Householders and tradespeople who seal windows, baths and joints need a hand-powered caulking gun for rigid 280 to 310 ml cartridges. They load it on a ladder, squeeze out a steady bead of stiff sealant, stop the flow with the thumb of the same hand, and draw the plunger back by hand for the next cartridge. The gun gets damp, dirty and smeared with sealant, and works between 5 and 40 °C. Sooner or later someone squeezes hard with the nozzle still blocked.

It sells in builders' merchants and supermarkets, where price decides. We plan 100,000 a year at a factory cost of about €4. Processes and suppliers are open.

The cartridge is a fixed interface: body 47 to 50 mm across and 210 to 220 mm long, bore 46 mm, nozzle neck 15 mm.

| Need | Target or limit |
|---|---|
| Cartridges | whole range above, emptied fully |
| Sealant per full squeeze | at least 10 ml |
| Advance lost between squeezes | at most 2 ml |
| Thrust on the cartridge's piston | 600 N from at most 160 N at mid-grip |
| Blocked nozzle | 250 N squeeze without cracking or slipping |
| Open grip at mid-hand | at most 90 mm |
| Thumb force to stop the flow at 600 N | at most 50 N |
| Life | 500 cartridges |
| Mass, empty | at most 450 g |
| Packed size | at most 400 × 220 × 80 mm |
| Factory cost | about €4 |

# The design

Positions count from the rod's axis at the cradle's rear wall: x rearward, z up.

**What the cartridge and the hand ask for**

1. *Stroke.* A 46 mm bore holds 1.66 ml per millimetre, so 10 ml needs 6 mm of advance. I aim for 8 mm, or 13 ml. A 310 ml cartridge then takes about 23 squeezes, and 500 cartridges about 11,700.

2. *Loads.* Work is 600 N of thrust. A 250 N squeeze on a blocked nozzle gives up to about 1,200 N after friction, and that sizes the load path. I allow 100 N for drawing the plunger back.

**Holding the cartridge**

3. *One moulded frame.* A 0.8 mm pressed-steel half barrel weighs about 120 g (228 × 84 × 0.8 mm), against 65 g for 2.5 mm of glass-filled nylon, before openings. It also needs a separate handle and joints, which the €4 aim doesn't allow. I mould cradle, rod sleeves and handle in one piece of PA6-GF30. Under 1,200 N I estimate a tension of about 80 MPa, and 92 MPa at the sharpest spot, against about 100 MPa for the moist resin. A frame that snaps could cost someone their footing on a ladder, so its most stressed sections must be strengthened with ribs or wider flanges, since thick places would sink; how much has to be worked out for moist resin at 40 °C, within the 50 g of mass to spare for all changes together. Glass-filled polypropylene is cheaper but breaks near 80 to 90 MPa.

4. *Cradle.* The 51 mm bore takes the 50 mm body. The cradle is 228 mm long and the drawn-back push disc takes 4.5 mm, so a 220 mm cartridge has about 3 mm to spare. A 22 mm slot passes the neck, and the 4.5 mm front wall takes the thrust.

**Pushing without teeth**

5. *Smooth rod and tilting plates.* A toothed rod falls back by up to one tooth. The 2 ml limit means a 1.2 mm pitch: some 185 shallow teeth to cut and keep free of sealant. A plate that tilts and bites a plain rod holds anywhere, and the rod is cut from bar.

6. *Rod: 8 mm, 42CrMo4.* With 220 mm free and its tip unguided, it buckles at π²EI/4L² = 2,100 N; a 6 mm rod would go at 670 N. A 10 mm rod would add 73 g and take the gun past 450 g. The bar is tempered to about 30 HRC, softer than the plates, so that they bite.

7. *Drive plate: 3.5 mm, hardened C45.* Its 8.15 mm hole lets it tilt 2.3° before two edges grip, 3.8 mm apart along the rod. The push acts about 19 mm below the axis, so the plate locks from a friction of 3.8/(2 × 19) = 0.1. Steel on steel usually gives about 0.17. Each edge presses with 600 × 19/3.8 = 3 kN, which marks the rod.

**Turning a squeeze into 8 mm**

8. *Trigger arm: 12.5 mm.* An open grip of about 82 mm, inside the 90 mm limit, leaves room for a 43° swing. The hand pulls about 80 mm from the pivot. At the end of the stroke 600 N plus 32 N of return spring needs 632 × 12.5/80 = 99 N before friction. With friction I estimate 125 to 145 N. A 15 mm arm would raise 145 N to 174 N; a 9 mm arm would give only 5.8 mm, or 9.6 ml.

9. *A link between trigger and plate.* The upper rivet rises 2.5 mm in its arc. A moulded nose pushing the plate directly would rub by that much under full load, 11,700 times. A hardened sintered link rocks on the plate instead. A guide pin and a 5 N spring keep the two together. The pin's head travels forward with the drive, so the front post has a pocket for it.

**Letting the plate go again**

10. *Return on the axis.* A return spring at the guide pin's height, 15.5 mm off the axis, would tilt the plate backward and lock it from a friction of 0.12. A close-wound coil round the rod pulls along the axis instead. It reaches about 10 + 2.7 × 8 = 32 N and also opens the trigger. A clip holds its first turn on the plate; its wider last turn lies in a T-slot in the frame.

11. *A square rest.* A loose aluminium tube inside the coil stops the clip and plate square. Without it the plate could follow the rod backward, tilt and lock it as the user draws it back.

**Stopping the flow**

12. *Release lever: 2.8 mm, hardened C45.* It sits on the rod behind the frame, its lip under the frame's nose 15.5 mm above the axis. A 9 N spring keeps it tilted 2°, so back pressure locks it and forward motion slips through. The thumb squares it against a stop screw.

13. *Thumb force against safe grip.* I estimate 85 N at 600 N of thrust. Seating the lever nearer the axis would ease this but raise the friction it needs to hold. Reaching 50 N by leverage would put the thumb about 58 mm below the axis, into the spur that seats the hand. So the lever must be longer and the spur, handle and trigger must reach lower, by about 14 mm to leave room for the thumb; the exact drop has to be worked out, with 27 mm of pack height to spare. The trigger's 12.5 mm arm must grow in step with the hand's distance from the pivot, since the 43° swing would otherwise add about 10 mm to the open grip, which has 8 mm to spare.

**Making 100,000 a year**

- Frame: injection moulded, parted on the handle's mid-plane, with one slide for the cradle and one for the rod bores. The side pockets open to the right, so no second operation follows. Thick places become webs, flanges and cored pockets.
- Trigger: the same resin, with a slide for its drafted channel.
- Pull handle: polypropylene moulded over the rod's grooved end. Its 88 mm span turns upright with the round rod, to fit the 80 mm depth of the pack.
- Drive plate and release lever: progressive dies with shaved holes, then hardened and zinc plated. Webs stay wider than the metal is thick.
- Coil clip: blanked, folded and zinc plated. Push disc: blanked, dished and painted.
- Link: pressed along its eye, sintered, drilled, hardened and blackened.
- Rivets and guide pin: cold headed; the rivets are painted, the pin zinc plated.
- Rod: turned at its ends and zinc plated. Stop tube: sawn. Springs: coiled by machine.

**Bought parts**

- Two M4 washers under the rivets' tails.
- An M4 × 8 button screw for the disc.
- An ST2.9 × 6.5 tapping screw as the lever's stop.

**Putting it together**

1. Mould the pull handle onto the rod.
2. On the bench, lay the plate on the link, add the link spring and press the guide pin through the plate into the link. Add the coil, the clip and the stop tube.
3. Slide this drive into the frame from the right, its last coil turn into the T-slot.
4. Put the trigger over the frame, insert both rivets, add the washers and roll the tails.
5. Drive the stop screw, hook in the release lever and fit its spring.
6. Hold the lever square and feed the rod in from behind.
7. Screw on the push disc.

**Check against the brief**

The model that follows still lacks the stronger frame and trigger, the longer lever, the lower handle and longer trigger arm that go with it, the stronger rivets and push disc, and plates that lock from less friction. All of them hold up its release, and the mass and sizes below are without them.

| Target | Verdict |
|---|---|
| Cartridges | met: 51 mm bore, about 223 mm free; the disc reaches the front wall |
| 10 ml a squeeze | met: 13 ml |
| 2 ml lost | to be tested; the lever stays tilted, ready to grip |
| 600 N from 160 N | to be tested; estimate 125 to 145 N, up to 160 N on a rough rod |
| Blocked nozzle | missed: by estimate the trigger exceeds the resin's strength at a rivet hole's edge; to be tested once strengthened, on an oily rod too |
| Grip 90 mm | about 82 mm now; to be checked with the lower handle and longer arm |
| Thumb 50 N | missed: about 85 N at 600 N; about 4 N unloaded |
| 500 cartridges | not shown; the frame's and trigger's fatigue over 11,700 squeezes has to be worked out, then wear tested |
| Damp, dirt and sealant | not shown; the plates bite through the rod's zinc, so rust and grip have to be tested on a wet, smeared rod |
| 450 g | 400 g now; to be checked with all these changes |
| Packed size | 350 × 193 × 62 mm now, rod forward and pull handle upright; height to be checked with the lower handle |
| €4 | not costed, which must be done before release; the one-piece frame, plain rod, stamped plates and standard screws serve it |

Weak spots I will try on first samples; all of them stay open:

- A 250 N squeeze on a blocked nozzle takes the trigger's cheeks to an estimated 90 MPa, and 126 MPa at a rivet hole's edge, near or above the moist resin's strength. The cheeks must be thickened outward, most of all round the holes; how much has to be worked out, at 40 °C too, and the rivets grow with them.
- It may also bend the rivets slightly, and leave a small set in the push disc; the rivets' diameter and the disc's thickness have to be worked out for 1,200 N of thrust, which loads the trigger's pivot with more than that.
- The plates slip if oil brings friction to 0.1 or less. They must lock from less, by thinner plates or a push farther off the axis; how far has to be worked out together with the thumb force. On a very dry rod the release may snatch, so the longer lever must be sized for that friction as well.
- The frame's mould closes at a shallow angle beside the side pockets, which wears the tool and may leave flash; a larger angle or hardened inserts must be settled with the toolmaker.

design.py (build123d, millimetres) builds the pieces and their assembly, and ends with product, the parts list, where each made piece names the folder of its shop programs. Its other words: bodies: what moves as one, the first standing still; joins: how the copies of a body hold; joints: a tree, each at 0 in the pose drawn; after: joints that move first; holds_by: the pair that keeps a setting, or hand, or load; flexible: thin and springy; stops: copies that meet at the end of a range; loops: pins that close a linkage; followers: pushed along until they touch; springs: their two ends; order: each copy with the way it comes from, and how far; show: about six seconds of the product at work; stands: false if it is held, hung or bolted down; set: formed after fitting; tube: a soft hose that may be pinched shut; yearly: how many are made in a year; spec: the ratings, loads, sizes and flows of such a product; turn: leaves its place by turning.

FILE: design.py
"""Manual caulking gun for 280 to 310 ml cartridges, with a one-piece moulded frame.

A link on the trigger's upper rivet pushes the drive plate's tail, which cocks the plate on the smooth rod and carries both forward.
That stretches the drive coil. It pulls along the rod's axis, so it frees the plate, draws it back and opens the trigger.
A tube inside the coil stops the plate square, so that the rod can be drawn back through it.
The release lever stays cocked on the rod and holds it until the thumb squares it.

After friction, 150 N at mid-grip gives 600 N of thrust or more; a full 250 N gives up to 1,200 N.

Sizes count from the rod's axis at the cradle's rear wall: x toward the pull handle, z up.
Side outlines are lists of (x, z, corner radius).
"""
from math import acos, atan2, cos, degrees, hypot, radians, sin, tan

from build123d import *


def polar(start, length, angle):
    """The (x, z) that lies length from start, at angle above +x."""
    return start[0] + length * cos(radians(angle)), start[1] + length * sin(radians(angle))


def both_sides(side):
    """The corners of an outline that is symmetric about its upright axis, from those of its right side."""
    return side + [(-x, y, r) for x, y, r in reversed(side)]


def block(front, rear, bottom, top):
    """The corners of an upright rectangle."""
    return [(front, bottom, 0), (rear, bottom, 0), (rear, top, 0), (front, top, 0)]


def bite(hole, thickness, rod):
    """The tilt at which the edges of a plate's hole grip the rod."""
    return round(degrees(acos(rod / hypot(hole, thickness)) - atan2(thickness, hole)), 1)


AXIS_Z = 149
DRAFT, CORE_DRAFT, SHUT_OFF_DRAFT = 1, 0.6, 3
EDGE_R, ROOT_R = 1.5, 0.8
LAP = 0.5  # a blend reaches this far into the drafted faces that it joins

# Cradle, for the standard cartridge: 47 to 50 across, 210 to 220 long, nozzle thread 15
CRADLE_BORE, CRADLE_D, CRADLE_L, SLOT_W = 51, 56, 228, 22
END_WALL, FRONT_EDGE_R = 4.5, 4.5
REAR_WALL_W, REAR_WALL_TOP, REAR_WALL_FOOT, REAR_WALL_ROOT_R = 62, 39.5, 28.3, 2
FRONT_X = -CRADLE_L - END_WALL
RIM_Z, EAR_Z, SHOULDER_Z, SHOULDER_R = 8, 12.5, 15.5, 3
BEAD_H, BEAD_OUT, BEAD_R = 4.5, 2.8, 1.2
BEAD_PATH = [(FRONT_X + 1, EAR_Z), (-CRADLE_L, EAR_Z), (-CRADLE_L + 7, RIM_Z), (-10.5, RIM_Z), (1.5, 19.2)]
BEAD_BEND_R = 10
FLOOR_OPENINGS = [(-216, -120), (-93, -45), (-38, -9)]  # from x, to x
FLOOR_OPENING_W, FLOOR_OPENING_R = 31, 9
PANEL_AT, PANEL_L, PANEL_H, PANEL_LINE, PANEL_RISE = (-34, -10), 50, 10, 1, 0.6

# Rod, push disc and pull handle
ROD_D, ROD_L, ROD_TIP_X, ROD_CHAMFER = 8, 329, -220, 1
ANCHOR_D, ANCHOR_W, ANCHOR_FROM_END = 6.5, 4, 10  # groove that the pull handle is moulded into
DISC_D = 40  # sized for the standard cartridge's 46 bore, so it stands well above the rims
DISC_T, DISC_H, DISC_HUB_D, DISC_RIM_D, DISC_BEND_R = 1.5, 4.5, 10, 33, 5  # drawn back, it leaves 223.5 for the cartridge
THREAD_D, THREAD_PITCH, THREAD_L, DISC_HOLE = 4, 0.7, 8, 4.2  # ISO 7380 M4x8 holds the disc
BUTTON_D, BUTTON_H, TAP_L, TAP_DRILL_L = 7.6, 2.2, 9, 11
PULL_X, PULL_L, PULL_HUB_D = 81, 32, 13.5
PULL_W, PULL_WEB, PULL_EDGE_R = 8, 4, 1
HOOK = [(2, 5.3, 2), (23.5, 8, 14.5), (23.5, 35, 14.5), (7.5, 37.5, 3), (8.5, 44.5, 3), (31, 39.5, 25), (35.5, 13.5, 4), (PULL_L, 10, 6)]
HOOK_RECESS = [(9, 3.8, 1), (25.5, 6, 16.5), (25.5, 37, 16.5), (10, 39.3, 1), (10.3, 41.8, 1), (29, 37.5, 23), (33, 14.5, 2),
               (29.5, 11, 6), (29.5, 0.7, 1), (9, 0.7, 1)]
RECESS_DRAFT = 8

# Trigger and its two rivets
PIVOT = (35.5, -30.5)
DRIVE_ARM, DRIVE_LEAN = 12.5, 37  # the arm is kept short, for the thrust
DRIVE_PIN = polar(PIVOT, DRIVE_ARM, 90 - DRIVE_LEAN)
TRIGGER_W, TRIGGER_EDGE_R = 25, 2.3
TRIGGER = [(44, -8, 7.3), (54.5, -18.5, 7.3), (40, -37.5, 80), (14.5, -59, 110), (-2.5, -83, 120), (-18, -120, 45),
           (-39.5, -133, 2.6), (-44, -128.5, 2.6), (-29, -121.5, 15), (-20, -87.5, 180), (1, -53, 12), (-2, -42, 3), (27.5, -25.8, 55)]
CHEEK, CHANNEL_WAY = 3.5, -30
CHANNEL = [(12, -20, 2), (12, -32, 1), (18, -36, 0.5), (1.5, -44, 1.5), (4.2, -53.4, 14), (-17, -89, 175), (-26.5, -123.6, 13),
           (-35.5, -127.5, 1.2), (4, -153, 2), (83, -17, 2), (40, 5, 2)]
TRIGGER_RIBS, TRIGGER_RIB_T = [(4, -66), (-9, -88), (-18, -108)], 2.4  # the lowest one meets the handle
RIVET_HEAD_D, RIVET_HEAD_H = 8, 1.8
RIVET_D, RIVET_HOLE, RIVET_GRIP = 5.8, 6, TRIGGER_W + 0.4  # the shoulder stands clear of the cheek
TAIL_D, TAIL_WALL, TAIL_ROLL_D = 4.1, 0.5, 6.2  # the hollow tail is rolled over a washer
TAIL_BORE = TAIL_D - 2 * TAIL_WALL
WASHER_D, WASHER_BORE, WASHER_T = 9, 4.3, 0.8  # ISO 7089 M4

# Drive plate. It and the release lever lock on the rod from a friction of about 0.1 up
PLATE_X, PLATE_T = 31, 3.5
PLATE_HOLE, PLATE_W, PLATE_TOP = 8.15, 22, 9
PLATE = both_sides([(7, -22.5, 2), (7, -16, 8), (PLATE_W / 2, -6, 8), (PLATE_W / 2, PLATE_TOP, 7)])
PLATE_PASS_D, PLATE_PASS_Z = 4.6, -15.5  # the guide pin rocks in it
PLATE_BITE = bite(PLATE_HOLE, PLATE_T, ROD_D)

# Drive link, with the guide pin and the spring that keep the plate's tail on its nose
LINK_W, LINK_NOSE_R, LINK_FACE_X = 9, 3.5, 33.2
LINK_EYE_D, LINK_HORN = 10.4, 1.8  # the eye is open at the back
LINK_EYE_W = TRIGGER_W - 2 * CHEEK - 0.6  # it fills the trigger's fork
LINK_NOSE = (PLATE_X + LINK_NOSE_R, -19.3)
LINK_BODY = [(LINK_FACE_X, -21, 1), (LINK_FACE_X, -12, 1), (39, -11.6, 2), (DRIVE_PIN[0], -17.5, 0), (DRIVE_PIN[0], -24, 0),
             (LINK_NOSE[0], -22.7, 0)]
GUIDE_AT, GUIDE_SLOPE = (PLATE_X - PLATE_T / 2, PLATE_PASS_Z), 4  # nearly level, since it dips in the stroke
GUIDE_HEAD_D, GUIDE_HEAD_H, GUIDE_AHEAD = 9, 3, 14
GUIDE_L, GUIDE_PILOT_D, GUIDE_PILOT_L, GUIDE_CHAMFER, SOCKET_D = 23, 7, 1, 0.4, 3
GUIDE_D = 3.03  # the mean of a knurl whose crests measure 3.2
GUIDE_CROWN = polar(GUIDE_AT, -GUIDE_AHEAD, GUIDE_SLOPE)
LINK_ROCKS_AT = (GUIDE_AT[0], -18.7)  # between the nose and the guide pin
LINK_SPRING = dict(wire=0.8, outer=9, active_coils=4, free_length=11.5, fitted_length=8.9)

# Drive coil. Its first turn is clipped to the plate, and its wider last turn lies in a T-slot of the rear post.
# It is wound turn on turn, with 10 N of initial tension, and gains 2.7 N/mm
COIL_WIRE, COIL_R, COIL_TURNS = 1.4, 6.2, 6
COIL_PITCH = COIL_WIRE
COIL_ANCHOR_R, COIL_PLAY, COIL_START = 7.8, 0.3, -120
COIL_STRETCH = 0.6  # at rest; it is drawn free, this far into the slot's lips
CLIP_T, CLIP_H, CLIP_BORE, CLIP_LEAF, CLIP_FORK, CLIP_BEND_R, CLIP_CORNER_R = 1, 14, 9, 7, 2, 1.5, 4.5
CLIP_GAP, CLIP_BACK = PLATE_T + COIL_WIRE + 0.05, PLATE_W / 2 + CLIP_BEND_R
COIL = [(240, COIL_R, 0), (120, COIL_R, 3 * (COIL_PITCH + CLIP_T)), (360 * COIL_TURNS + 30, COIL_R, COIL_PITCH),
        (180, (COIL_R + COIL_ANCHOR_R) / 2, COIL_PITCH), (200, COIL_ANCHOR_R, 0)]  # degrees, radius, pitch
COIL_END_X = PLATE_X + COIL_WIRE + sum(angle / 360 * pitch for angle, _, pitch in COIL)

# Stop tube, loose on the rod inside the coil, from the clip to the T-slot's back: the coil draws the plate square against it
STOP_D, STOP_WALL, STOP_L = 10.5, 1, 11.4
STOP_X = PLATE_X - PLATE_T + CLIP_GAP + CLIP_T

# Release lever and its spring
LEVER_X, LEVER_T = 60.3, 2.8
LEVER_HOLE, LEVER_W, TAB_W = 8.1, 23, 15
LEVER_WAIST = [(TAB_W / 2, -17, 10), (LEVER_W / 2, -5, 10)]
LEVER_TIP_R, LIP_CORNER_R, FORK_W, FORK_R, FORK_Z = 6, 1.5, 10.2, 2, 8.4
LEVER_COCK = bite(LEVER_HOLE, LEVER_T, ROD_D)
LEVER_UP, LEVER_DOWN = 13.3, 21.5
LIP_R, LIP_ANGLE, LIP_L = 4.3, 38, 2.9
TAB_R, TAB_ANGLE, TAB_L = 9, 18, 7.5
LIP_CENTRE = polar(polar((LEVER_X, 0), LEVER_UP, 90 + LEVER_COCK), LIP_R + LEVER_T / 2, 180 + LEVER_COCK)
SEAT_SLOPE = 20  # the lip's bend bears on a flat of the nose, 15.5 above the rod
FULCRUM = polar(LIP_CENTRE, LIP_R + LEVER_T, SEAT_SLOPE)
SEAT = polar(FULCRUM, -FORK_W / 2 * tan(radians(DRAFT)), SEAT_SLOPE)
RELEASE_SPRING = dict(wire=0.8, outer=10.2, active_coils=2.5, free_length=10.5, fitted_length=5.9)

# Stop screw, ISO 7049 ST2.9 x 6.5: its head stops the lever square
SCREW_HEAD_D, SCREW_HEAD_H = 5.6, 2.4
SCREW_D, SCREW_L, SCREW_PITCH, SCREW_PILOT = 2.9, 6.5, 1.1, 2.5
SCREW_AT = (LEVER_X - LEVER_T / 2 - FULCRUM[1] * sin(radians(LEVER_COCK)) - SCREW_HEAD_H, -18.5)

# Frame behind the cradle: a ring round the window, a web, and a flange that runs over the top, round the nose and down the handle
WEB, RING_W, FLANGE_W, FLANGE_EDGE_R = 4.2, 17, 23, 1.2
WINDOW_X, POST_X, WINDOW_TOP, WINDOW_BOTTOM = 14, 41, 17.5, -24
NECK_X, NECK_BOTTOM = DRIVE_PIN[0] + RIVET_D / 2, -26.1  # the notch whose back stops the drive rivet
WINDOW = [(WINDOW_X, WINDOW_TOP, 7), (POST_X, WINDOW_TOP, 5), (POST_X, -12.3, 2), (NECK_X, -15, 4),
          (NECK_X, NECK_BOTTOM, 3), (40, NECK_BOTTOM, 5), (36, WINDOW_BOTTOM, 5), (WINDOW_X, WINDOW_BOTTOM, 7)]
TOP_Z, UNDER_TOP_Z, BACK_X, NOTCH_Z = 23.5, 19, 53.5, 20.2
FLANGE = [
    (1, TOP_Z, 0), (58.7, TOP_Z, 4), (69.5, 14.5, 3), (68.5, 5.5, 2), (62.5, 5.5, 1.8),  # top and nose
    (*polar(SEAT, 4.3, SEAT_SLOPE - 90), 6), (SEAT[0] - (NOTCH_Z - SEAT[1]) * tan(radians(SEAT_SLOPE)), NOTCH_Z, 3.5),  # seat
    (BACK_X, NOTCH_Z, 1.2), (BACK_X, -8, 10), (SCREW_AT[0], -14, 10), (SCREW_AT[0], -24, 20), (54.7, -33, 20), (59.5, -45.5, 25),  # back
    (71, -54.5, 2), (61.3, -60, 8), (70.3, -AXIS_Z, 9), (57, -AXIS_Z, 1.8), (57, -145, 1.8), (65.9, -145, 5),  # spur, handle and heel
    (57, -59, 10), (63.5, -54, 1), (56, -47.5, 25), (50.3, -33, 15), (52, -23, 15), (52, -15, 10), (49.8, -8, 8),  # inner edge
    (49.8, 19.8, 1), (44, UNDER_TOP_Z, 10), (1, UNDER_TOP_Z, 0)]  # no gusset, since a thick corner would sink
FLARE_OUT, FLARE_L = 20, 24  # the top flange widens into the rear wall, since a thicker one would sink
FLARE = block(1, FLARE_L + END_WALL - LAP, UNDER_TOP_Z + 0.1, TOP_Z - 0.1)
POST_ROOT_R, POST_ROOT = 2.8, block(1, 7, -26, 6.5)  # blends the front post into the rear wall
WEB_OUTLINE = [(3, 22, 2), (57.5, 22, 2), (65.5, 15, 2), (65.5, 10.5, 2), (52, 10.5, 1), (52, -9, 2), (55, -16, 2),
               (53.5, -33, 2), (58, -46, 2), (68, -54.5, 2), (60.5, -60, 2), (68.5, -147.5, 7), (57.5, -147.5, 2), (42, -50.5, 10),
               (32, -41.7, 4), (32, 0, 2), (3, 0, 2)]  # it also joins the nose to the rear post, inside the lever's fork
RING = [(2, 8, 2), (24, 8, 2), (24, 21, 2), (39.5, 21, 2), (46.3, 13, 5), (46.3, -10.5, 2), (50.2, -13, 5), (50.2, -30.5, 7), (42, -30.5, 1),
        (40.5, -36.5, 4), (31.5, -36.5, 4), (29, -31.5, 3), (10, -31.5, 5), (7, -28.3, 2), (2, -26.3, 2)]
TIE_W = 9  # the tie is the lower flange of the nose's web
TIE_SIDE = both_sides([(4.9, -2.7, 2.6), (4.9, 2.7, 0)])  # its roots, seen from above
TIE = [(52, 11.4, 0), (62.7, 11.4, 3), (60.8, 16.5, 0), (64, 16.5, 0), (64, 9, 0), (53.2, 9, 3.7), (53.2, 4, 0), (52, 4, 0)]
SCREW_BOSS_D = 6.5
POST_POCKET = [(4.7, -7, 1), (21, -7, 1), (21, -23.5, 1), (4.7, -23.5, 3.1)]  # the guide pin's head runs into it
POST_POCKET_Y = -5.2  # its floor
BAR_CORE_AT, BAR_CORE_L, BAR_CORE_H = (21, -27.7), 19, 2  # cores out the bar under the window
NOSE_POCKET_AT, NOSE_POCKET_W, NOSE_POCKET_H = (66, 11.8), 15, 5.5  # cores out the nose
HANDLE_RIBS, HANDLE_RIB_W, HANDLE_RIB_T = [(45.5, -28), (43.5, -44.5), (45, -56), (59, -65.5)], 8, 2
HANDLE_BOSS_AT, HANDLE_BOSS_D = (52.3, -41), 4
REAR_SLEEVE_D, REAR_SLEEVE_TAPER, SLEEVE_PROUD, SLEEVE_EDGE_R = 22, 8, 0.3, 1
ROD_BORE = (8.2, 8.5, 8.7)  # drafted: at the cradle, the window and the spring seat
SPRING_SEAT_D, SPRING_SEAT_X = 10.6, 52.8

# Travel: the trigger closes on the handle, at 10:1 from its tip, and one stroke of the rod gives 13 ml
SWING, LINK_SWING, PLATE_TRAVEL, STROKE = 42.7, 13.5, 8.9, 8
ROD_BACK, ROD_AHEAD = -ROD_TIP_X, 3.1


def outline(corners):
    """A face bounded by straight lines with rounded corners."""
    with BuildSketch() as sketch:
        with BuildLine():
            FilletPolyline([c[:2] for c in corners], radius=[c[2] for c in corners], close=True)
        make_face()
    return sketch.sketch


def band(path, bend_r, width):
    """A round-ended strip along a path."""
    with BuildSketch() as sketch:
        with BuildLine():
            FilletPolyline(path, radius=bend_r)
            offset(amount=width / 2)
        make_face()
    return sketch.sketch


def spot(at, diameter):
    """A round face."""
    return Pos(at) * Face(Wire.make_circle(diameter / 2))


def slab(profile, width, edge=0, taper=DRAFT):
    """A side profile, extruded and drafted to both sides of the parting plane y = 0. A negative taper gives a cutter."""
    with BuildPart() as body:
        with BuildSketch(Plane.XZ):
            add(profile)
        extrude(amount=width / 2)
        draft(body.faces().filter_by(Axis.Y, reverse=True), Plane.XZ, taper)
        if edge:
            fillet(body.faces().sort_by(Axis.Y)[0].edges(), edge)
        mirror(about=Plane.XZ)
    return body.part


def facing(at, angle=0):
    """The plane at (x, z) whose normal points angle above +x."""
    return Plane((at[0], 0, at[1]), (0, 1, 0), (cos(radians(angle)), 0, sin(radians(angle))))


def trough(width, top):
    """A U about the rod's axis, drafted up to top."""
    side = polar((0, 0), width / 2, -DRAFT)
    mouth = side[0] + (top - side[1]) * tan(radians(DRAFT))
    with BuildSketch() as sketch:
        with BuildLine():
            ThreePointArc((-side[0], side[1]), (0, -width / 2), side)
            Polyline(side, (mouth, top), (-mouth, top), (-side[0], side[1]))
        make_face()
    return sketch.sketch


def cradle_room(top=REAR_WALL_TOP + 1):
    """The cartridge's bed with its nozzle slot and floor openings, and the room above the rims; drafted upward."""
    with BuildSketch() as above, Locations((0, SHOULDER_Z)):
        Trapezoid(REAR_WALL_W + 5, top - SHOULDER_Z, 90 + SHUT_OFF_DRAFT, align=(Align.CENTER, Align.MIN))
    with BuildPart() as room:
        for section, root in [(trough(CRADLE_BORE, top), REAR_WALL_ROOT_R), (above.sketch, SHOULDER_R)]:
            with BuildPart() as bed:
                with BuildSketch(Plane.YZ):
                    add(section)
                extrude(amount=-CRADLE_L)
                draft(bed.faces().filter_by(Axis.X), Plane.XY, -DRAFT)
                for end, radius in [(0, EDGE_R), (-1, root)]:
                    fillet(bed.faces().sort_by(Axis.X)[end].edges().sort_by(Axis.Z)[0], radius)
        with BuildSketch(Plane.YZ.offset(FRONT_X)):
            add(trough(SLOT_W, top))
        extrude(amount=2 * END_WALL, both=True)
        with BuildSketch(Plane.XY.offset(-CRADLE_D / 4)):
            for start, end in FLOOR_OPENINGS:
                with Locations(((start + end) / 2, 0)):
                    RectangleRounded(end - start, FLOOR_OPENING_W, FLOOR_OPENING_R)
        extrude(amount=-CRADLE_D / 4 - 1, taper=SHUT_OFF_DRAFT)
    return room.part


def rear_holes(end=PULL_X):
    """Rod bore, spring seat, the screw's blind pilot and the nose's pocket; all open toward the rear."""
    front, middle, rear = ROD_BORE
    with BuildPart() as holes:
        with BuildSketch():
            Polygon((-1, 0), (end, 0), (end, SPRING_SEAT_D / 2), (SPRING_SEAT_X, SPRING_SEAT_D / 2), (SPRING_SEAT_X, rear / 2),
                    (POST_X, middle / 2), (WINDOW_X + 1, middle / 2), (-1, front / 2))
        revolve(axis=Axis.X)
        with BuildSketch(facing(SCREW_AT).offset(-SCREW_L - 0.6)):
            Circle(SCREW_PILOT / 2)
        extrude(amount=end - NECK_X)
        with BuildSketch(facing(NOSE_POCKET_AT)):
            RectangleRounded(NOSE_POCKET_W, NOSE_POCKET_H, EDGE_R)
        extrude(amount=end - NOSE_POCKET_AT[0], taper=-DRAFT)
    return holes.part


def side_pockets():
    """The front post's pocket, the bar's core and the rear post's T-slot for the drive coil; all open toward the right side."""
    with BuildPart() as pockets:
        with BuildSketch(Plane.XZ.offset(-POST_POCKET_Y)):
            add(outline(POST_POCKET))
            with Locations(BAR_CORE_AT):
                SlotOverall(BAR_CORE_L, BAR_CORE_H)
        extrude(amount=-FLANGE_W, taper=-CORE_DRAFT)
        for radius, start in [(COIL_R, POST_X - 2), (COIL_ANCHOR_R, COIL_END_X - COIL_WIRE + COIL_STRETCH)]:
            with BuildPart() as slot:
                with BuildSketch(Plane.YZ.offset(start)):
                    add(trough(2 * (radius + COIL_PLAY) + COIL_WIRE, FLANGE_W), rotation=-90)
                extrude(amount=COIL_END_X + COIL_STRETCH + COIL_PLAY - start)
                draft(slot.faces().filter_by(Axis.X), Plane.XZ, CORE_DRAFT)
                fillet(slot.edges().filter_by(Axis.X, reverse=True).group_by(Axis.Y)[0], COIL_WIRE / 2)
    return pockets.part


def oval(start, end, width=CRADLE_D, foot=CRADLE_D / 2):
    """An upright oval as high as the rear wall, from start to end along x; its foot is the barrel's, unless it is given."""
    with BuildPart() as body:
        with BuildSketch(Plane.YZ.offset(start)), Locations((0, (REAR_WALL_TOP - foot) / 2)):
            SlotOverall(REAR_WALL_TOP + foot, width, rotation=90)
        extrude(amount=end - start)
    return body.part


def rear_wall():
    """An oval plate with a rounded edge, drafted to both sides."""
    with BuildPart() as wall:
        add(oval(-END_WALL, END_WALL, REAR_WALL_W, REAR_WALL_FOOT), rotation=(0, 0, -CORE_DRAFT))
        fillet(wall.faces().sort_by(Axis.X)[-1].edges(), EDGE_R)
        split(bisect_by=Plane.XZ)
        mirror(about=Plane.XZ)
        add(slab(outline(block(-LAP, 2 * END_WALL, -CRADLE_D, CRADLE_D)), 2 * CRADLE_D, taper=CORE_DRAFT), mode=Mode.INTERSECT)
    return wall.part

def cradle_blank():
    """The cradle's outside: half barrel, rear wall, beaded rims and oval panel."""
    spine = [(x, z - BEAD_H / 2) for x, z in BEAD_PATH]
    side = [(FRONT_X, -CRADLE_D), (FRONT_X, spine[0][1]), *spine[1:], (spine[-1][0], -CRADLE_D)]
    with BuildPart() as blank:
        add(oval(FRONT_X - 1, END_WALL))
        add(slab(Face(Wire.make_polygon(side)), CRADLE_D + 2, taper=CORE_DRAFT), mode=Mode.INTERSECT)
        rim = blank.edges().filter_by_position(Axis.X, FRONT_X - 1, FRONT_X + 1)
        fillet([e for e in rim if abs(e.center().Y) > CRADLE_D / 3], FRONT_EDGE_R)
        add(rear_wall())
        with BuildPart():
            add(slab(band(spine, BEAD_BEND_R, BEAD_H), CRADLE_D + 2 * BEAD_OUT, BEAD_R, CORE_DRAFT))
            with BuildSketch():
                RectangleRounded(2 * (BEAD_OUT - FRONT_X), CRADLE_D + 2 * BEAD_OUT + 0.2, FRONT_EDGE_R + 2 * BEAD_OUT)
            extrude(amount=REAR_WALL_TOP, mode=Mode.INTERSECT)
        with BuildPart():
            with BuildSketch(Plane.YZ):
                Circle(CRADLE_D / 2 + PANEL_RISE)
            extrude(amount=-CRADLE_L)
            with BuildSketch(Plane.XZ), Locations(PANEL_AT):
                SlotOverall(PANEL_L, PANEL_H)
                SlotOverall(PANEL_L - 2 * PANEL_LINE, PANEL_H - 2 * PANEL_LINE, mode=Mode.SUBTRACT)
            extrude(amount=CRADLE_D, mode=Mode.INTERSECT)
    return blank.part


def blend(corners, width, wall_x, hollow, edge=0):
    """A side outline, hollowed from both sides down to width, so that it sweeps out into the wall at wall_x."""
    half = hollow.bounding_box().max
    reach = width / 2 + half.Y
    with BuildPart() as body:
        add(slab(outline(corners), 2 * reach))
        add(oval(0, PULL_X), mode=Mode.INTERSECT)
        with BuildSketch():
            with Locations((wall_x - LAP + half.X, reach)):
                add(hollow)
            mirror(about=Plane.XZ)
        extrude(amount=CRADLE_D, both=True, mode=Mode.SUBTRACT)
        if edge:
            fillet(body.edges().filter_by(lambda e: e.geom_type != GeomType.LINE and e.length > half.Y), edge)
    return body.part


def make_frame():
    with BuildSketch() as web:
        add(outline(WEB_OUTLINE))
        offset(outline(WINDOW), ROOT_R / 2, mode=Mode.SUBTRACT)
    with BuildPart() as frame:
        # web, flange, the ring round the window, and the handle's ribs and boss
        add(slab(web.sketch, WEB, EDGE_R))
        add(slab(outline(FLANGE), FLANGE_W, FLANGE_EDGE_R))
        fillet(frame.edges(Select.NEW), ROOT_R)
        add(slab(outline(RING) - outline(WINDOW), RING_W, FLANGE_EDGE_R))
        add(slab(band(HANDLE_RIBS, HANDLE_RIB_T, HANDLE_RIB_T), HANDLE_RIB_W, HANDLE_RIB_T / 3))
        add(slab(spot(HANDLE_BOSS_AT, HANDLE_BOSS_D), FLANGE_W - 1, EDGE_R))
        # flare, front post's root and the nose's tie
        add(blend(FLARE, FLANGE_W - LAP, END_WALL, Face(Wire([Edge.make_ellipse(FLARE_L, FLARE_OUT)])), FLANGE_EDGE_R))
        add(blend(POST_ROOT, RING_W - LAP, END_WALL, spot((0, 0), 2 * POST_ROOT_R)))
        add(blend(TIE, TIE_W, BACK_X, outline(TIE_SIDE)))
        # rear sleeve
        with BuildPart() as sleeve:
            with BuildSketch(Plane.YZ.offset(POST_X - SLEEVE_PROUD)):
                Circle(REAR_SLEEVE_D / 2)
            extrude(amount=BACK_X - POST_X - EDGE_R, taper=REAR_SLEEVE_TAPER)
            fillet(sleeve.edges().sort_by(Axis.X)[0], SLEEVE_EDGE_R)
        with BuildSketch(facing(SCREW_AT).offset(-SCREW_HEAD_H)):
            Circle(SCREW_BOSS_D / 2)
        extrude(amount=SCREW_HEAD_H - SCREW_L)
        # cradle
        add(cradle_blank())
        add(cradle_room(), mode=Mode.SUBTRACT)
        # cored holes
        add([rear_holes(), side_pockets()], mode=Mode.SUBTRACT)
        with Locations(Plane.XZ), Locations(PIVOT):
            Hole(RIVET_HOLE / 2)
    return frame.part


def trigger_channel():
    """The room between the trigger's cheeks, drafted toward the handle."""
    with BuildPart() as room:
        with BuildSketch(Plane.XZ):
            add(outline(CHANNEL))
        extrude(amount=TRIGGER_W / 2 - CHEEK, both=True)
        draft(room.faces().filter_by(Axis.Y), facing(DRIVE_PIN, CHANNEL_WAY), -CORE_DRAFT)
        fillet(room.edges().filter_by(Axis.Y, reverse=True), ROOT_R)
    return room.part


def make_trigger():
    with BuildPart() as trigger:
        add(slab(outline(TRIGGER), TRIGGER_W, TRIGGER_EDGE_R))
        with BuildPart(mode=Mode.SUBTRACT):
            add(trigger_channel())
            with BuildSketch(Plane.XZ), Locations(TRIGGER_RIBS):
                Trapezoid(TRIGGER_RIB_T, 2 * TRIGGER_W, 90 - CORE_DRAFT, rotation=CHANNEL_WAY - 90)
            extrude(amount=TRIGGER_W, both=True, mode=Mode.SUBTRACT)
        with Locations(Plane.XZ), Locations(PIVOT, DRIVE_PIN):
            Hole(RIVET_HOLE / 2)
    return trigger.part


def make_rivet():
    """As set, along z from under its head. The hollow tail is rolled over a washer that lies on the shoulder."""
    roll_z = RIVET_GRIP + WASHER_T
    with BuildPart() as rivet:
        with BuildSketch(Plane.XZ) as half:
            Ellipse(RIVET_HEAD_D / 2, RIVET_HEAD_H)
            Rectangle(RIVET_HEAD_D, RIVET_HEAD_D, align=(Align.MIN, Align.MAX), mode=Mode.INTERSECT)
            Polygon((0, 0), (RIVET_D / 2, 0), (RIVET_D / 2, RIVET_GRIP), (TAIL_D / 2, RIVET_GRIP), (TAIL_D / 2, roll_z),
                    (TAIL_ROLL_D / 2, roll_z), (TAIL_ROLL_D / 2, roll_z + TAIL_WALL), (TAIL_BORE / 2, roll_z + TAIL_WALL),
                    (TAIL_BORE / 2, RIVET_GRIP), (0, RIVET_GRIP - TAIL_WALL))
            fillet(half.vertices().group_by(Axis.Y)[-1], 0.8 * TAIL_WALL)
        revolve(axis=Axis.Z)
    return rivet.part


def make_rod():
    """Along z from its tapped tip."""
    with BuildPart() as rod:
        with BuildSketch(Plane.XZ) as half:
            Rectangle(ROD_D / 2, ROD_L, align=Align.MIN)
            chamfer(half.vertices().group_by(Axis.X)[-1], ROD_CHAMFER)
            Rectangle(THREAD_D / 2, TAP_L, align=Align.MIN, mode=Mode.SUBTRACT)
            Rectangle((THREAD_D - THREAD_PITCH) / 2, TAP_DRILL_L, align=Align.MIN, mode=Mode.SUBTRACT)
            with Locations((ANCHOR_D / 2, ROD_L - ANCHOR_FROM_END)):
                Rectangle(ROD_D, ANCHOR_W, align=(Align.MIN, Align.MAX), mode=Mode.SUBTRACT)
        revolve(axis=Axis.Z)
    return rod.part


def rod_in_pull_handle():
    """The rod where it lies in the pull handle's mould."""
    return facing((ROD_TIP_X - PULL_X, 0)) * make_rod()


def make_pull_handle():
    """Along x from the hub's mouth: two finger hooks with raised rims."""
    with BuildPart() as handle:
        add(slab(outline(HOOK + [(x, -z, r) for x, z, r in reversed(HOOK)]), PULL_W, PULL_EDGE_R))
        with BuildPart(mode=Mode.SUBTRACT) as recess:
            floor = Plane.XZ.offset(PULL_WEB / 2)
            with BuildSketch(floor):
                add(outline(HOOK_RECESS))
            extrude(amount=PULL_W / 2)
            draft(recess.faces().filter_by(Axis.Y, reverse=True), floor, -RECESS_DRAFT)
            fillet(recess.faces().sort_by(Axis.Y)[-1].edges(), ROOT_R)
            mirror(about=Plane.XZ)
            mirror(about=Plane.XY)
        with BuildPart() as hub:
            with BuildSketch(Plane.YZ):
                Circle(PULL_HUB_D / 2)
            extrude(amount=PULL_L - 0.5)
            fillet(hub.edges().filter_by(GeomType.CIRCLE), EDGE_R)
        add(rod_in_pull_handle(), mode=Mode.SUBTRACT)
    return handle.part


def dish():
    """The push disc's middle line from the axis to the rim: a flat for the rod, a cone, and a flat for the piston."""
    low, high = DISC_T / 2, DISC_H - DISC_T / 2
    with BuildLine() as middle:
        FilletPolyline((0, low), (DISC_HUB_D / 2, low), (DISC_RIM_D / 2, high), (DISC_D / 2, high), radius=DISC_BEND_R)
    return middle.line


def make_push_disc():
    """Along z from its back: a dish that is deep enough to sink the screw's head."""
    with BuildPart() as disc:
        with BuildSketch(Plane.XZ):
            trace(dish(), DISC_T)
        revolve(axis=Axis.Z)
        Hole(DISC_HOLE / 2)
    return disc.part


def make_drive_plate():
    """Flat on z = 0, its tail toward -y."""
    with BuildPart() as plate:
        with BuildSketch():
            add(outline(PLATE))
        extrude(amount=PLATE_T)
        Hole(PLATE_HOLE / 2)
        with Locations((0, PLATE_PASS_Z)):
            Hole(PLATE_PASS_D / 2)
    return plate.part


def make_coil_clip():
    """A U round the plate's edge, with z = 0 on the plate's front: one leaf has the rod's hole, the other is forked for the coil."""
    front, rear, back = -CLIP_T / 2, CLIP_GAP + CLIP_T / 2, CLIP_BACK + CLIP_T / 2
    with BuildPart() as clip:
        with BuildSketch(Plane.XZ):
            with BuildLine():
                FilletPolyline((-CLIP_LEAF, front), (back, front), (back, rear), (-CLIP_FORK, rear), radius=CLIP_BEND_R + CLIP_T / 2)
            trace(line_width=CLIP_T)
        extrude(amount=CLIP_H / 2, both=True)
        Hole(CLIP_BORE / 2)
        with BuildSketch(Plane.XY.offset(CLIP_GAP)):
            Rectangle(CLIP_BORE, CLIP_BORE, align=(Align.MAX, Align.CENTER))
        extrude(amount=CLIP_T, mode=Mode.SUBTRACT)
        fillet(clip.edges().filter_by(Axis.Z).group_by(Axis.X)[0], CLIP_CORNER_R)
        fillet(clip.edges().filter_by(Axis.Z).filter_by_position(Axis.X, -CLIP_FORK - 0.1, -CLIP_FORK + 0.1).group_by(Axis.Z)[-1], CLIP_T)
    return clip.part


def link_blank():
    """The drive link as sintered: a rounded nose, a boss for the guide pin, and an eye that holds the rivet by its horns."""
    with BuildPart() as link:
        for profile, width in [(outline(LINK_BODY) + spot(LINK_NOSE, 2 * LINK_NOSE_R), LINK_W), (spot(DRIVE_PIN, LINK_EYE_D), LINK_EYE_W)]:
            with BuildSketch(Plane.XZ):
                add(profile)
            extrude(amount=width / 2, both=True)
        with BuildSketch(Plane.XZ), Locations(DRIVE_PIN):
            Circle(RIVET_HOLE / 2)
            with Locations((LINK_HORN, 0)):
                Rectangle(LINK_EYE_D, LINK_EYE_D, align=(Align.MIN, Align.CENTER))
        extrude(amount=LINK_EYE_W, both=True, mode=Mode.SUBTRACT)
        fillet(link.edges().filter_by(Axis.Y).group_by(Axis.X)[-1], LINK_HORN / 3)
    return link.part


def make_drive_link():
    with BuildPart() as link:
        add(link_blank())
        with BuildSketch(facing(GUIDE_CROWN, GUIDE_SLOPE)):
            Circle(SOCKET_D / 2)
        extrude(amount=GUIDE_L, mode=Mode.SUBTRACT)
    return link.part


def make_release_lever():
    """Upright about the middle of its hole: a forked lip under the frame's nose, and a thumb tab."""
    with BuildPart() as lever:
        with BuildLine(Plane.XZ) as spine:
            Line((0, -LEVER_DOWN), (0, LEVER_UP))
            lip = JernArc((0, LEVER_UP), (0, 1), LIP_R + LEVER_T / 2, LIP_ANGLE)
            PolarLine(lip @ 1, LIP_L, 90 + LIP_ANGLE)
            tab = JernArc((0, -LEVER_DOWN), (0, -1), TAB_R + LEVER_T / 2, TAB_ANGLE)
            PolarLine(tab @ 1, TAB_L, TAB_ANGLE - 90)
        path = spine.wire()
        with BuildSketch(Plane(path @ 0, (0, 1, 0), path % 0)):
            Rectangle(LEVER_W + 1, LEVER_T)
        sweep(path=path)
        with BuildSketch(Plane.YZ):
            add(outline(both_sides([(TAB_W / 2, -2 * LEVER_DOWN, 0), *LEVER_WAIST, (LEVER_W / 2, 2 * LEVER_UP, 0)])))
        extrude(amount=LEVER_W, both=True, mode=Mode.INTERSECT)
        for end, radius in [(0, LEVER_TIP_R), (-1, LIP_CORNER_R)]:
            corners = lever.edges().filter_by(lambda e: abs(e.length - LEVER_T) < 0.01)
            fillet(corners.group_by(Axis.Z)[end], radius)
        with BuildSketch(Plane.YZ):
            Circle(LEVER_HOLE / 2)
            with Locations((0, FORK_Z + FORK_W)):
                RectangleRounded(FORK_W, 2 * FORK_W, FORK_R)
        extrude(amount=LEVER_W, both=True, mode=Mode.SUBTRACT)
    return lever.part


def make_drive_coil():
    """Along z from the plate: a flat first turn, a step past the clip, the close turns, and the wider turn that anchors it."""
    turned, step = COIL_START, 10
    points = [Vector(*polar((0, 0), COIL_R, turned), COIL_WIRE / 2)]
    for angle, radius, pitch in COIL:
        centre = polar((points[-1].X, points[-1].Y), -radius, turned)
        for _ in range(angle // step):
            turned += step
            points.append(Vector(*polar(centre, radius, turned), points[-1].Z + pitch * step / 360))
    with BuildPart() as coil:
        with BuildLine():
            wire = Spline(points)
        with BuildSketch(Plane(wire @ 0, z_dir=wire % 0)):
            Circle(COIL_WIRE / 2)
        sweep(path=wire, is_frenet=True)
    return coil.part


def make_guide_pin():
    """Along z from the crown of its domed head; the pilot behind the head centres the spring."""
    pilot_r, pilot_z = GUIDE_PILOT_D / 2, GUIDE_HEAD_H + GUIDE_PILOT_L
    with BuildPart() as pin:
        with BuildSketch(Plane.XZ) as half:
            with Locations((0, GUIDE_HEAD_H)):
                Ellipse(GUIDE_HEAD_D / 2, GUIDE_HEAD_H)
                Rectangle(GUIDE_HEAD_D, GUIDE_HEAD_D, align=(Align.MIN, Align.MAX), mode=Mode.INTERSECT)
            Polygon((0, GUIDE_HEAD_H), (pilot_r, GUIDE_HEAD_H), (pilot_r, pilot_z), (GUIDE_D / 2, pilot_z + GUIDE_PILOT_L),
                    (GUIDE_D / 2, GUIDE_L), (0, GUIDE_L))
            chamfer(half.vertices().group_by(Axis.Y)[-1].sort_by(Axis.X)[-1], GUIDE_CHAMFER)
        revolve(axis=Axis.Z)
    return pin.part


def ring(outer, bore, length):
    with BuildPart() as tube:
        with BuildSketch():
            Circle(outer / 2)
            Circle(bore / 2, mode=Mode.SUBTRACT)
        extrude(amount=length)
    return tube.part


def spring(sizes):
    return ring(sizes["outer"], sizes["outer"] - 2 * sizes["wire"], sizes["fitted_length"])


def make_link_spring():
    return spring(LINK_SPRING)


def make_release_spring():
    return spring(RELEASE_SPRING)


def make_stop_tube():
    return ring(STOP_D, STOP_D - 2 * STOP_WALL, STOP_L)


def make_washer():
    return ring(WASHER_D, WASHER_BORE, WASHER_T)


def screw(head_d, head_h, shank_d, length):
    """A round-headed screw, with z = 0 under its head."""
    with BuildPart() as body:
        Cylinder(head_d / 2, head_h, align=(Align.CENTER, Align.CENTER, Align.MIN))
        fillet(body.edges().sort_by(Axis.Z)[-1], 0.7 * head_h)
        Cylinder(shank_d / 2, length, align=(Align.CENTER, Align.CENTER, Align.MAX))
    return body.part


def make_stop_screw():
    return screw(SCREW_HEAD_D, SCREW_HEAD_H, SCREW_D, SCREW_L)


def make_disc_screw():
    return screw(BUTTON_D, BUTTON_H, THREAD_D, THREAD_L)


def xyz(at):
    """The point (x, z) of the gun in the product's frame."""
    return [at[0], 0, at[1] + AXIS_Z]


def place(at, angle=0):
    """Puts a piece at (x, z), its own z pointing angle above +x."""
    return Location((0, 0, AXIS_Z)) * Location(facing(at, angle))


def across(at, y):
    """Puts a piece at (x, z) and y, its own z pointing away from the viewer."""
    return Location((at[0], y, at[1] + AXIS_Z), (-90, 0, 0))


LINK_SEAT = polar(GUIDE_CROWN, GUIDE_HEAD_H, GUIDE_SLOPE)

if __name__ == "__main__":
    assembly = Compound(children=[
        Location(xyz((0, 0))) * make_frame(),  # Frame-1
        Location(xyz((0, 0))) * make_trigger(),  # Trigger-1
        *[across(at, -TRIGGER_W / 2) * make_rivet() for at in (PIVOT, DRIVE_PIN)],  # Rivet
        *[across(at, RIVET_GRIP - TRIGGER_W / 2) * make_washer() for at in (PIVOT, DRIVE_PIN)],  # Washer
        place((ROD_TIP_X, 0)) * make_rod(),  # Rod-1
        Location(xyz((PULL_X, 0))) * make_pull_handle(),  # Pull handle-1
        place((ROD_TIP_X, 0), 180) * make_push_disc(),  # Push disc-1
        place((ROD_TIP_X - DISC_T, 0), 180) * make_disc_screw(),  # Disc screw-1
        place((PLATE_X - PLATE_T, 0)) * make_drive_plate(),  # Drive plate-1
        place((PLATE_X - PLATE_T, 0)) * make_coil_clip(),  # Coil clip-1
        place((PLATE_X, 0)) * make_drive_coil(),  # Drive coil-1
        Location(xyz((0, 0))) * make_drive_link(),  # Drive link-1
        place(GUIDE_CROWN, GUIDE_SLOPE) * make_guide_pin(),  # Guide pin-1
        place(LINK_SEAT, GUIDE_SLOPE) * make_link_spring(),  # Link spring-1
        place(SCREW_AT) * make_stop_screw(),  # Stop screw-1
        Location(xyz((LEVER_X, 0)), (0, -LEVER_COCK, 0)) * make_release_lever(),  # Release lever-1
        place((SPRING_SEAT_X, 0)) * make_release_spring(),  # Release spring-1
        place((STOP_X, 0)) * make_stop_tube(),  # Stop tube-1
    ])

YELLOW = "#f2ac00"
ALONG_GUIDE = facing(GUIDE_AT, GUIDE_SLOPE).z_dir
SHOW_BACK = 120

product = {
    "name": "Caulking gun",
    "yearly": 100000,
    "pieces": {
        "Frame": {"folder": "frame", "material": "PA6-GF30", "finish": f"{YELLOW} plastic"},
        "Trigger": {"folder": "trigger", "material": "PA6-GF30", "finish": f"{YELLOW} plastic"},
        "Rivet": {"folder": "rivet", "material": "cold-heading steel C10C", "finish": f"{YELLOW} paint", "set": True},
        "Rod": {"folder": "rod", "material": "alloy steel 42CrMo4", "finish": "zinc steel"},
        "Pull handle": {"folder": "pull_handle", "material": "PP", "finish": "black plastic"},
        "Push disc": {"folder": "push_disc", "material": "steel DC01", "finish": "black paint"},
        "Drive plate": {"folder": "drive_plate", "material": "steel C45", "finish": "zinc steel"},
        "Coil clip": {"folder": "coil_clip", "material": "steel C45", "finish": "zinc steel"},
        "Drive coil": {"folder": "drive_coil", "material": "spring steel", "finish": "zinc steel", "flexible": True},
        "Stop tube": {"folder": "stop_tube", "material": "aluminium 6063-T6", "finish": "aluminium"},
        "Drive link": {"folder": "drive_link", "material": "sintered steel", "finish": "blackened steel"},
        "Guide pin": {"folder": "guide_pin", "material": "cold-heading steel C10C", "finish": "zinc steel"},
        "Link spring": {"folder": "link_spring", "material": "spring steel", "finish": "zinc steel"},
        "Release lever": {"folder": "release_lever", "material": "steel C45", "finish": "zinc steel"},
        "Release spring": {"folder": "release_spring", "material": "spring steel", "finish": "zinc steel"},
        "Washer": {"bought": "ISO7089 M4"},
        "Disc screw": {"bought": "ISO7380 M4x8"},
        "Stop screw": {"bought": "tapping screw ISO 7049 ST2.9 x 6.5, pan head, flat end", "material": "steel", "finish": "blackened steel",
                       "threads": [{"male": True, "d": SCREW_D, "pitch": -SCREW_PITCH, "from": [0, 0, 0], "to": [0, 0, -SCREW_L]}]},
    },
    "bodies": {
        "frame": ["Frame-1", "Stop screw-1"],
        "trigger": ["Trigger-1", "Rivet-1", "Rivet-2", "Washer-1", "Washer-2"],
        "link": ["Drive link-1", "Guide pin-1"],
        "plate": ["Drive plate-1", "Coil clip-1"],
        "rod": ["Rod-1", "Pull handle-1", "Push disc-1", "Disc screw-1"],
        "lever": ["Release lever-1"],
        "tube": ["Stop tube-1"],
    },
    "joins": [
        ["Rivet-1", "Washer-1", "stake"],
        ["Rivet-2", "Washer-2", "stake"],
        ["Guide pin-1", "Drive link-1", "press"],
        ["Pull handle-1", "Rod-1", "overmould"],
    ],
    "joints": [
        {"name": "trigger", "type": "hinge", "on": "frame", "moves": "trigger", "at": xyz(PIVOT), "axis": [0, -1, 0], "range": [0, SWING]},
        # The plate rides on the rod, not on the frame, and takes the rod along when it is cocked
        {"name": "drive", "type": "turn-slide", "on": "frame", "moves": "plate", "at": xyz((PLATE_X - PLATE_T / 2, 0)),
         "axis": [-1, 0, 0], "about": [0, 1, 0], "range": {"turn": [0, PLATE_BITE], "slide": [0, PLATE_TRAVEL]}},
        # The link's nose rocks on the plate's tail, where the guide pin and its spring keep it
        {"name": "link", "type": "hinge", "on": "plate", "moves": "link", "at": xyz(LINK_ROCKS_AT), "axis": [0, -1, 0],
         "range": [0, LINK_SWING]},
        # The stop tube is free to follow the plate, which pushes it home again
        {"name": "tube", "type": "slide", "on": "frame", "moves": "tube", "at": xyz((STOP_X, 0)), "axis": [-1, 0, 0],
         "range": [0, PLATE_TRAVEL], "after": {"trigger": SWING}},
        # The lever has no pin; its lip rocks on the nose
        {"name": "release", "type": "hinge", "on": "frame", "moves": "lever", "at": xyz(FULCRUM), "axis": [0, 1, 0], "range": [0, LEVER_COCK]},
        # The rod needs the release only to go back, and it can also turn about its axis
        {"name": "rod", "type": "slide", "on": "frame", "moves": "rod", "at": xyz((0, 0)), "axis": [-1, 0, 0], "range": [-ROD_BACK, ROD_AHEAD],
         "after": {"release": LEVER_COCK}, "holds_by": ["Release lever-1", "Rod-1"]},
    ],
    "loops": [{"between": ["link", "trigger"], "at": xyz(DRIVE_PIN), "axis": [0, 1, 0]}],
    "followers": [{"joint": "drive.turn", "between": ["Drive plate-1", "Drive link-1"], "toward": -1}],
    "stops": [
        {"joint": "trigger", "at": 0, "between": ["Rivet-2", "Frame-1"]},
        {"joint": "trigger", "at": SWING, "between": ["Trigger-1", "Frame-1"]},
        {"joint": "drive.slide", "at": 0, "between": ["Coil clip-1", "Stop tube-1"]},
        {"joint": "tube", "at": 0, "between": ["Stop tube-1", "Frame-1"]},
        {"joint": "tube", "at": PLATE_TRAVEL, "between": ["Stop tube-1", "Coil clip-1"]},
        {"joint": "release", "at": 0, "between": ["Release lever-1", "Rod-1"]},
        {"joint": "release", "at": LEVER_COCK, "between": ["Release lever-1", "Stop screw-1"]},
        {"joint": "rod", "at": -ROD_BACK, "between": ["Push disc-1", "Frame-1"]},
        {"joint": "rod", "at": ROD_AHEAD, "between": ["Push disc-1", "Frame-1"]},
    ],
    "springs": [
        {"copy": "Drive coil-1", "from": ["frame", xyz((COIL_END_X, 0))], "to": ["plate", xyz((PLATE_X, 0))]},
        {"copy": "Link spring-1", "from": ["link", xyz(LINK_SEAT)],
         "to": ["plate", xyz(polar(LINK_SEAT, LINK_SPRING["fitted_length"], GUIDE_SLOPE))]},
        {"copy": "Release spring-1", "from": ["frame", xyz((SPRING_SEAT_X, 0))],
         "to": ["lever", xyz((SPRING_SEAT_X + RELEASE_SPRING["fitted_length"], 0))]},
    ],
    "order": [
        {"put": ["Frame-1"]},
        {"group": "drive", "steps": [
            {"put": ["Drive link-1"]},
            {"put": ["Drive plate-1"], "from": [-1, 0, 0], "travel": 20},
            {"put": ["Link spring-1"], "from": -ALONG_GUIDE, "travel": 20},
            {"put": ["Guide pin-1"], "from": -ALONG_GUIDE, "travel": 30},
            {"put": ["Drive coil-1"], "from": [1, 0, 0], "travel": 20},
            {"put": ["Coil clip-1"], "from": [0, 1, 0], "travel": 25},
            {"put": ["Stop tube-1"], "from": [1, 0, 0], "travel": 20}]},
        {"put": ["@drive"], "from": [0, 1, 0], "travel": 45},  # a fork holds the coil's last turn back meanwhile
        {"put": ["Trigger-1"], "from": [-0.8, 0, -0.6], "travel": 60},
        {"put": ["Rivet-1", "Rivet-2"], "from": [0, -1, 0], "travel": 40},
        {"put": ["Washer-1", "Washer-2"], "from": [0, 1, 0], "travel": 10},
        {"put": ["Stop screw-1"], "from": [1, 0, 0], "travel": 20},
        {"put": ["Release lever-1"], "path": [[0, 0, -11], [0, -30, 0]]},
        {"put": ["Release spring-1"], "from": [0, -1, 0], "travel": 30},
        {"group": "plunger", "steps": [{"put": ["Rod-1"]}, {"put": ["Pull handle-1"], "from": [1, 0, 0], "travel": 40}]},
        {"put": ["@plunger"], "from": [1, 0, 0], "travel": 310},  # the lever is held square meanwhile
        {"put": ["Push disc-1"], "from": [0, 0, 1], "travel": 50},
        {"put": ["Disc screw-1"], "from": [-1, 0, 0], "travel": 30},
    ],
    "show": [
        {"move": {"release": LEVER_COCK}, "seconds": 0.3},
        {"move": {"rod": -SHOW_BACK}, "seconds": 1},
        {"move": {"release": 0}, "seconds": 0.3},
        *[step for squeeze in (1, 2, 3, 4) for step in (
            {"move": {"trigger": SWING, "rod": squeeze * STROKE - SHOW_BACK}, "seconds": 0.7},
            {"move": {"trigger": 0}, "seconds": 0.4})],
    ],
    "stands": False,
    "spec": {
        "size": [350, None, 193],
        "grams": 400,
        "work": [{"drive": "trigger", "by": "hand", "out": "drive.slide", "travel": 8, "newtons": 600}],
        "loads": [{"on": "Push disc-1", "newtons": 1200, "way": [1, 0, 0]}, {"joint": "trigger", "newtons": 250}],
    },
}
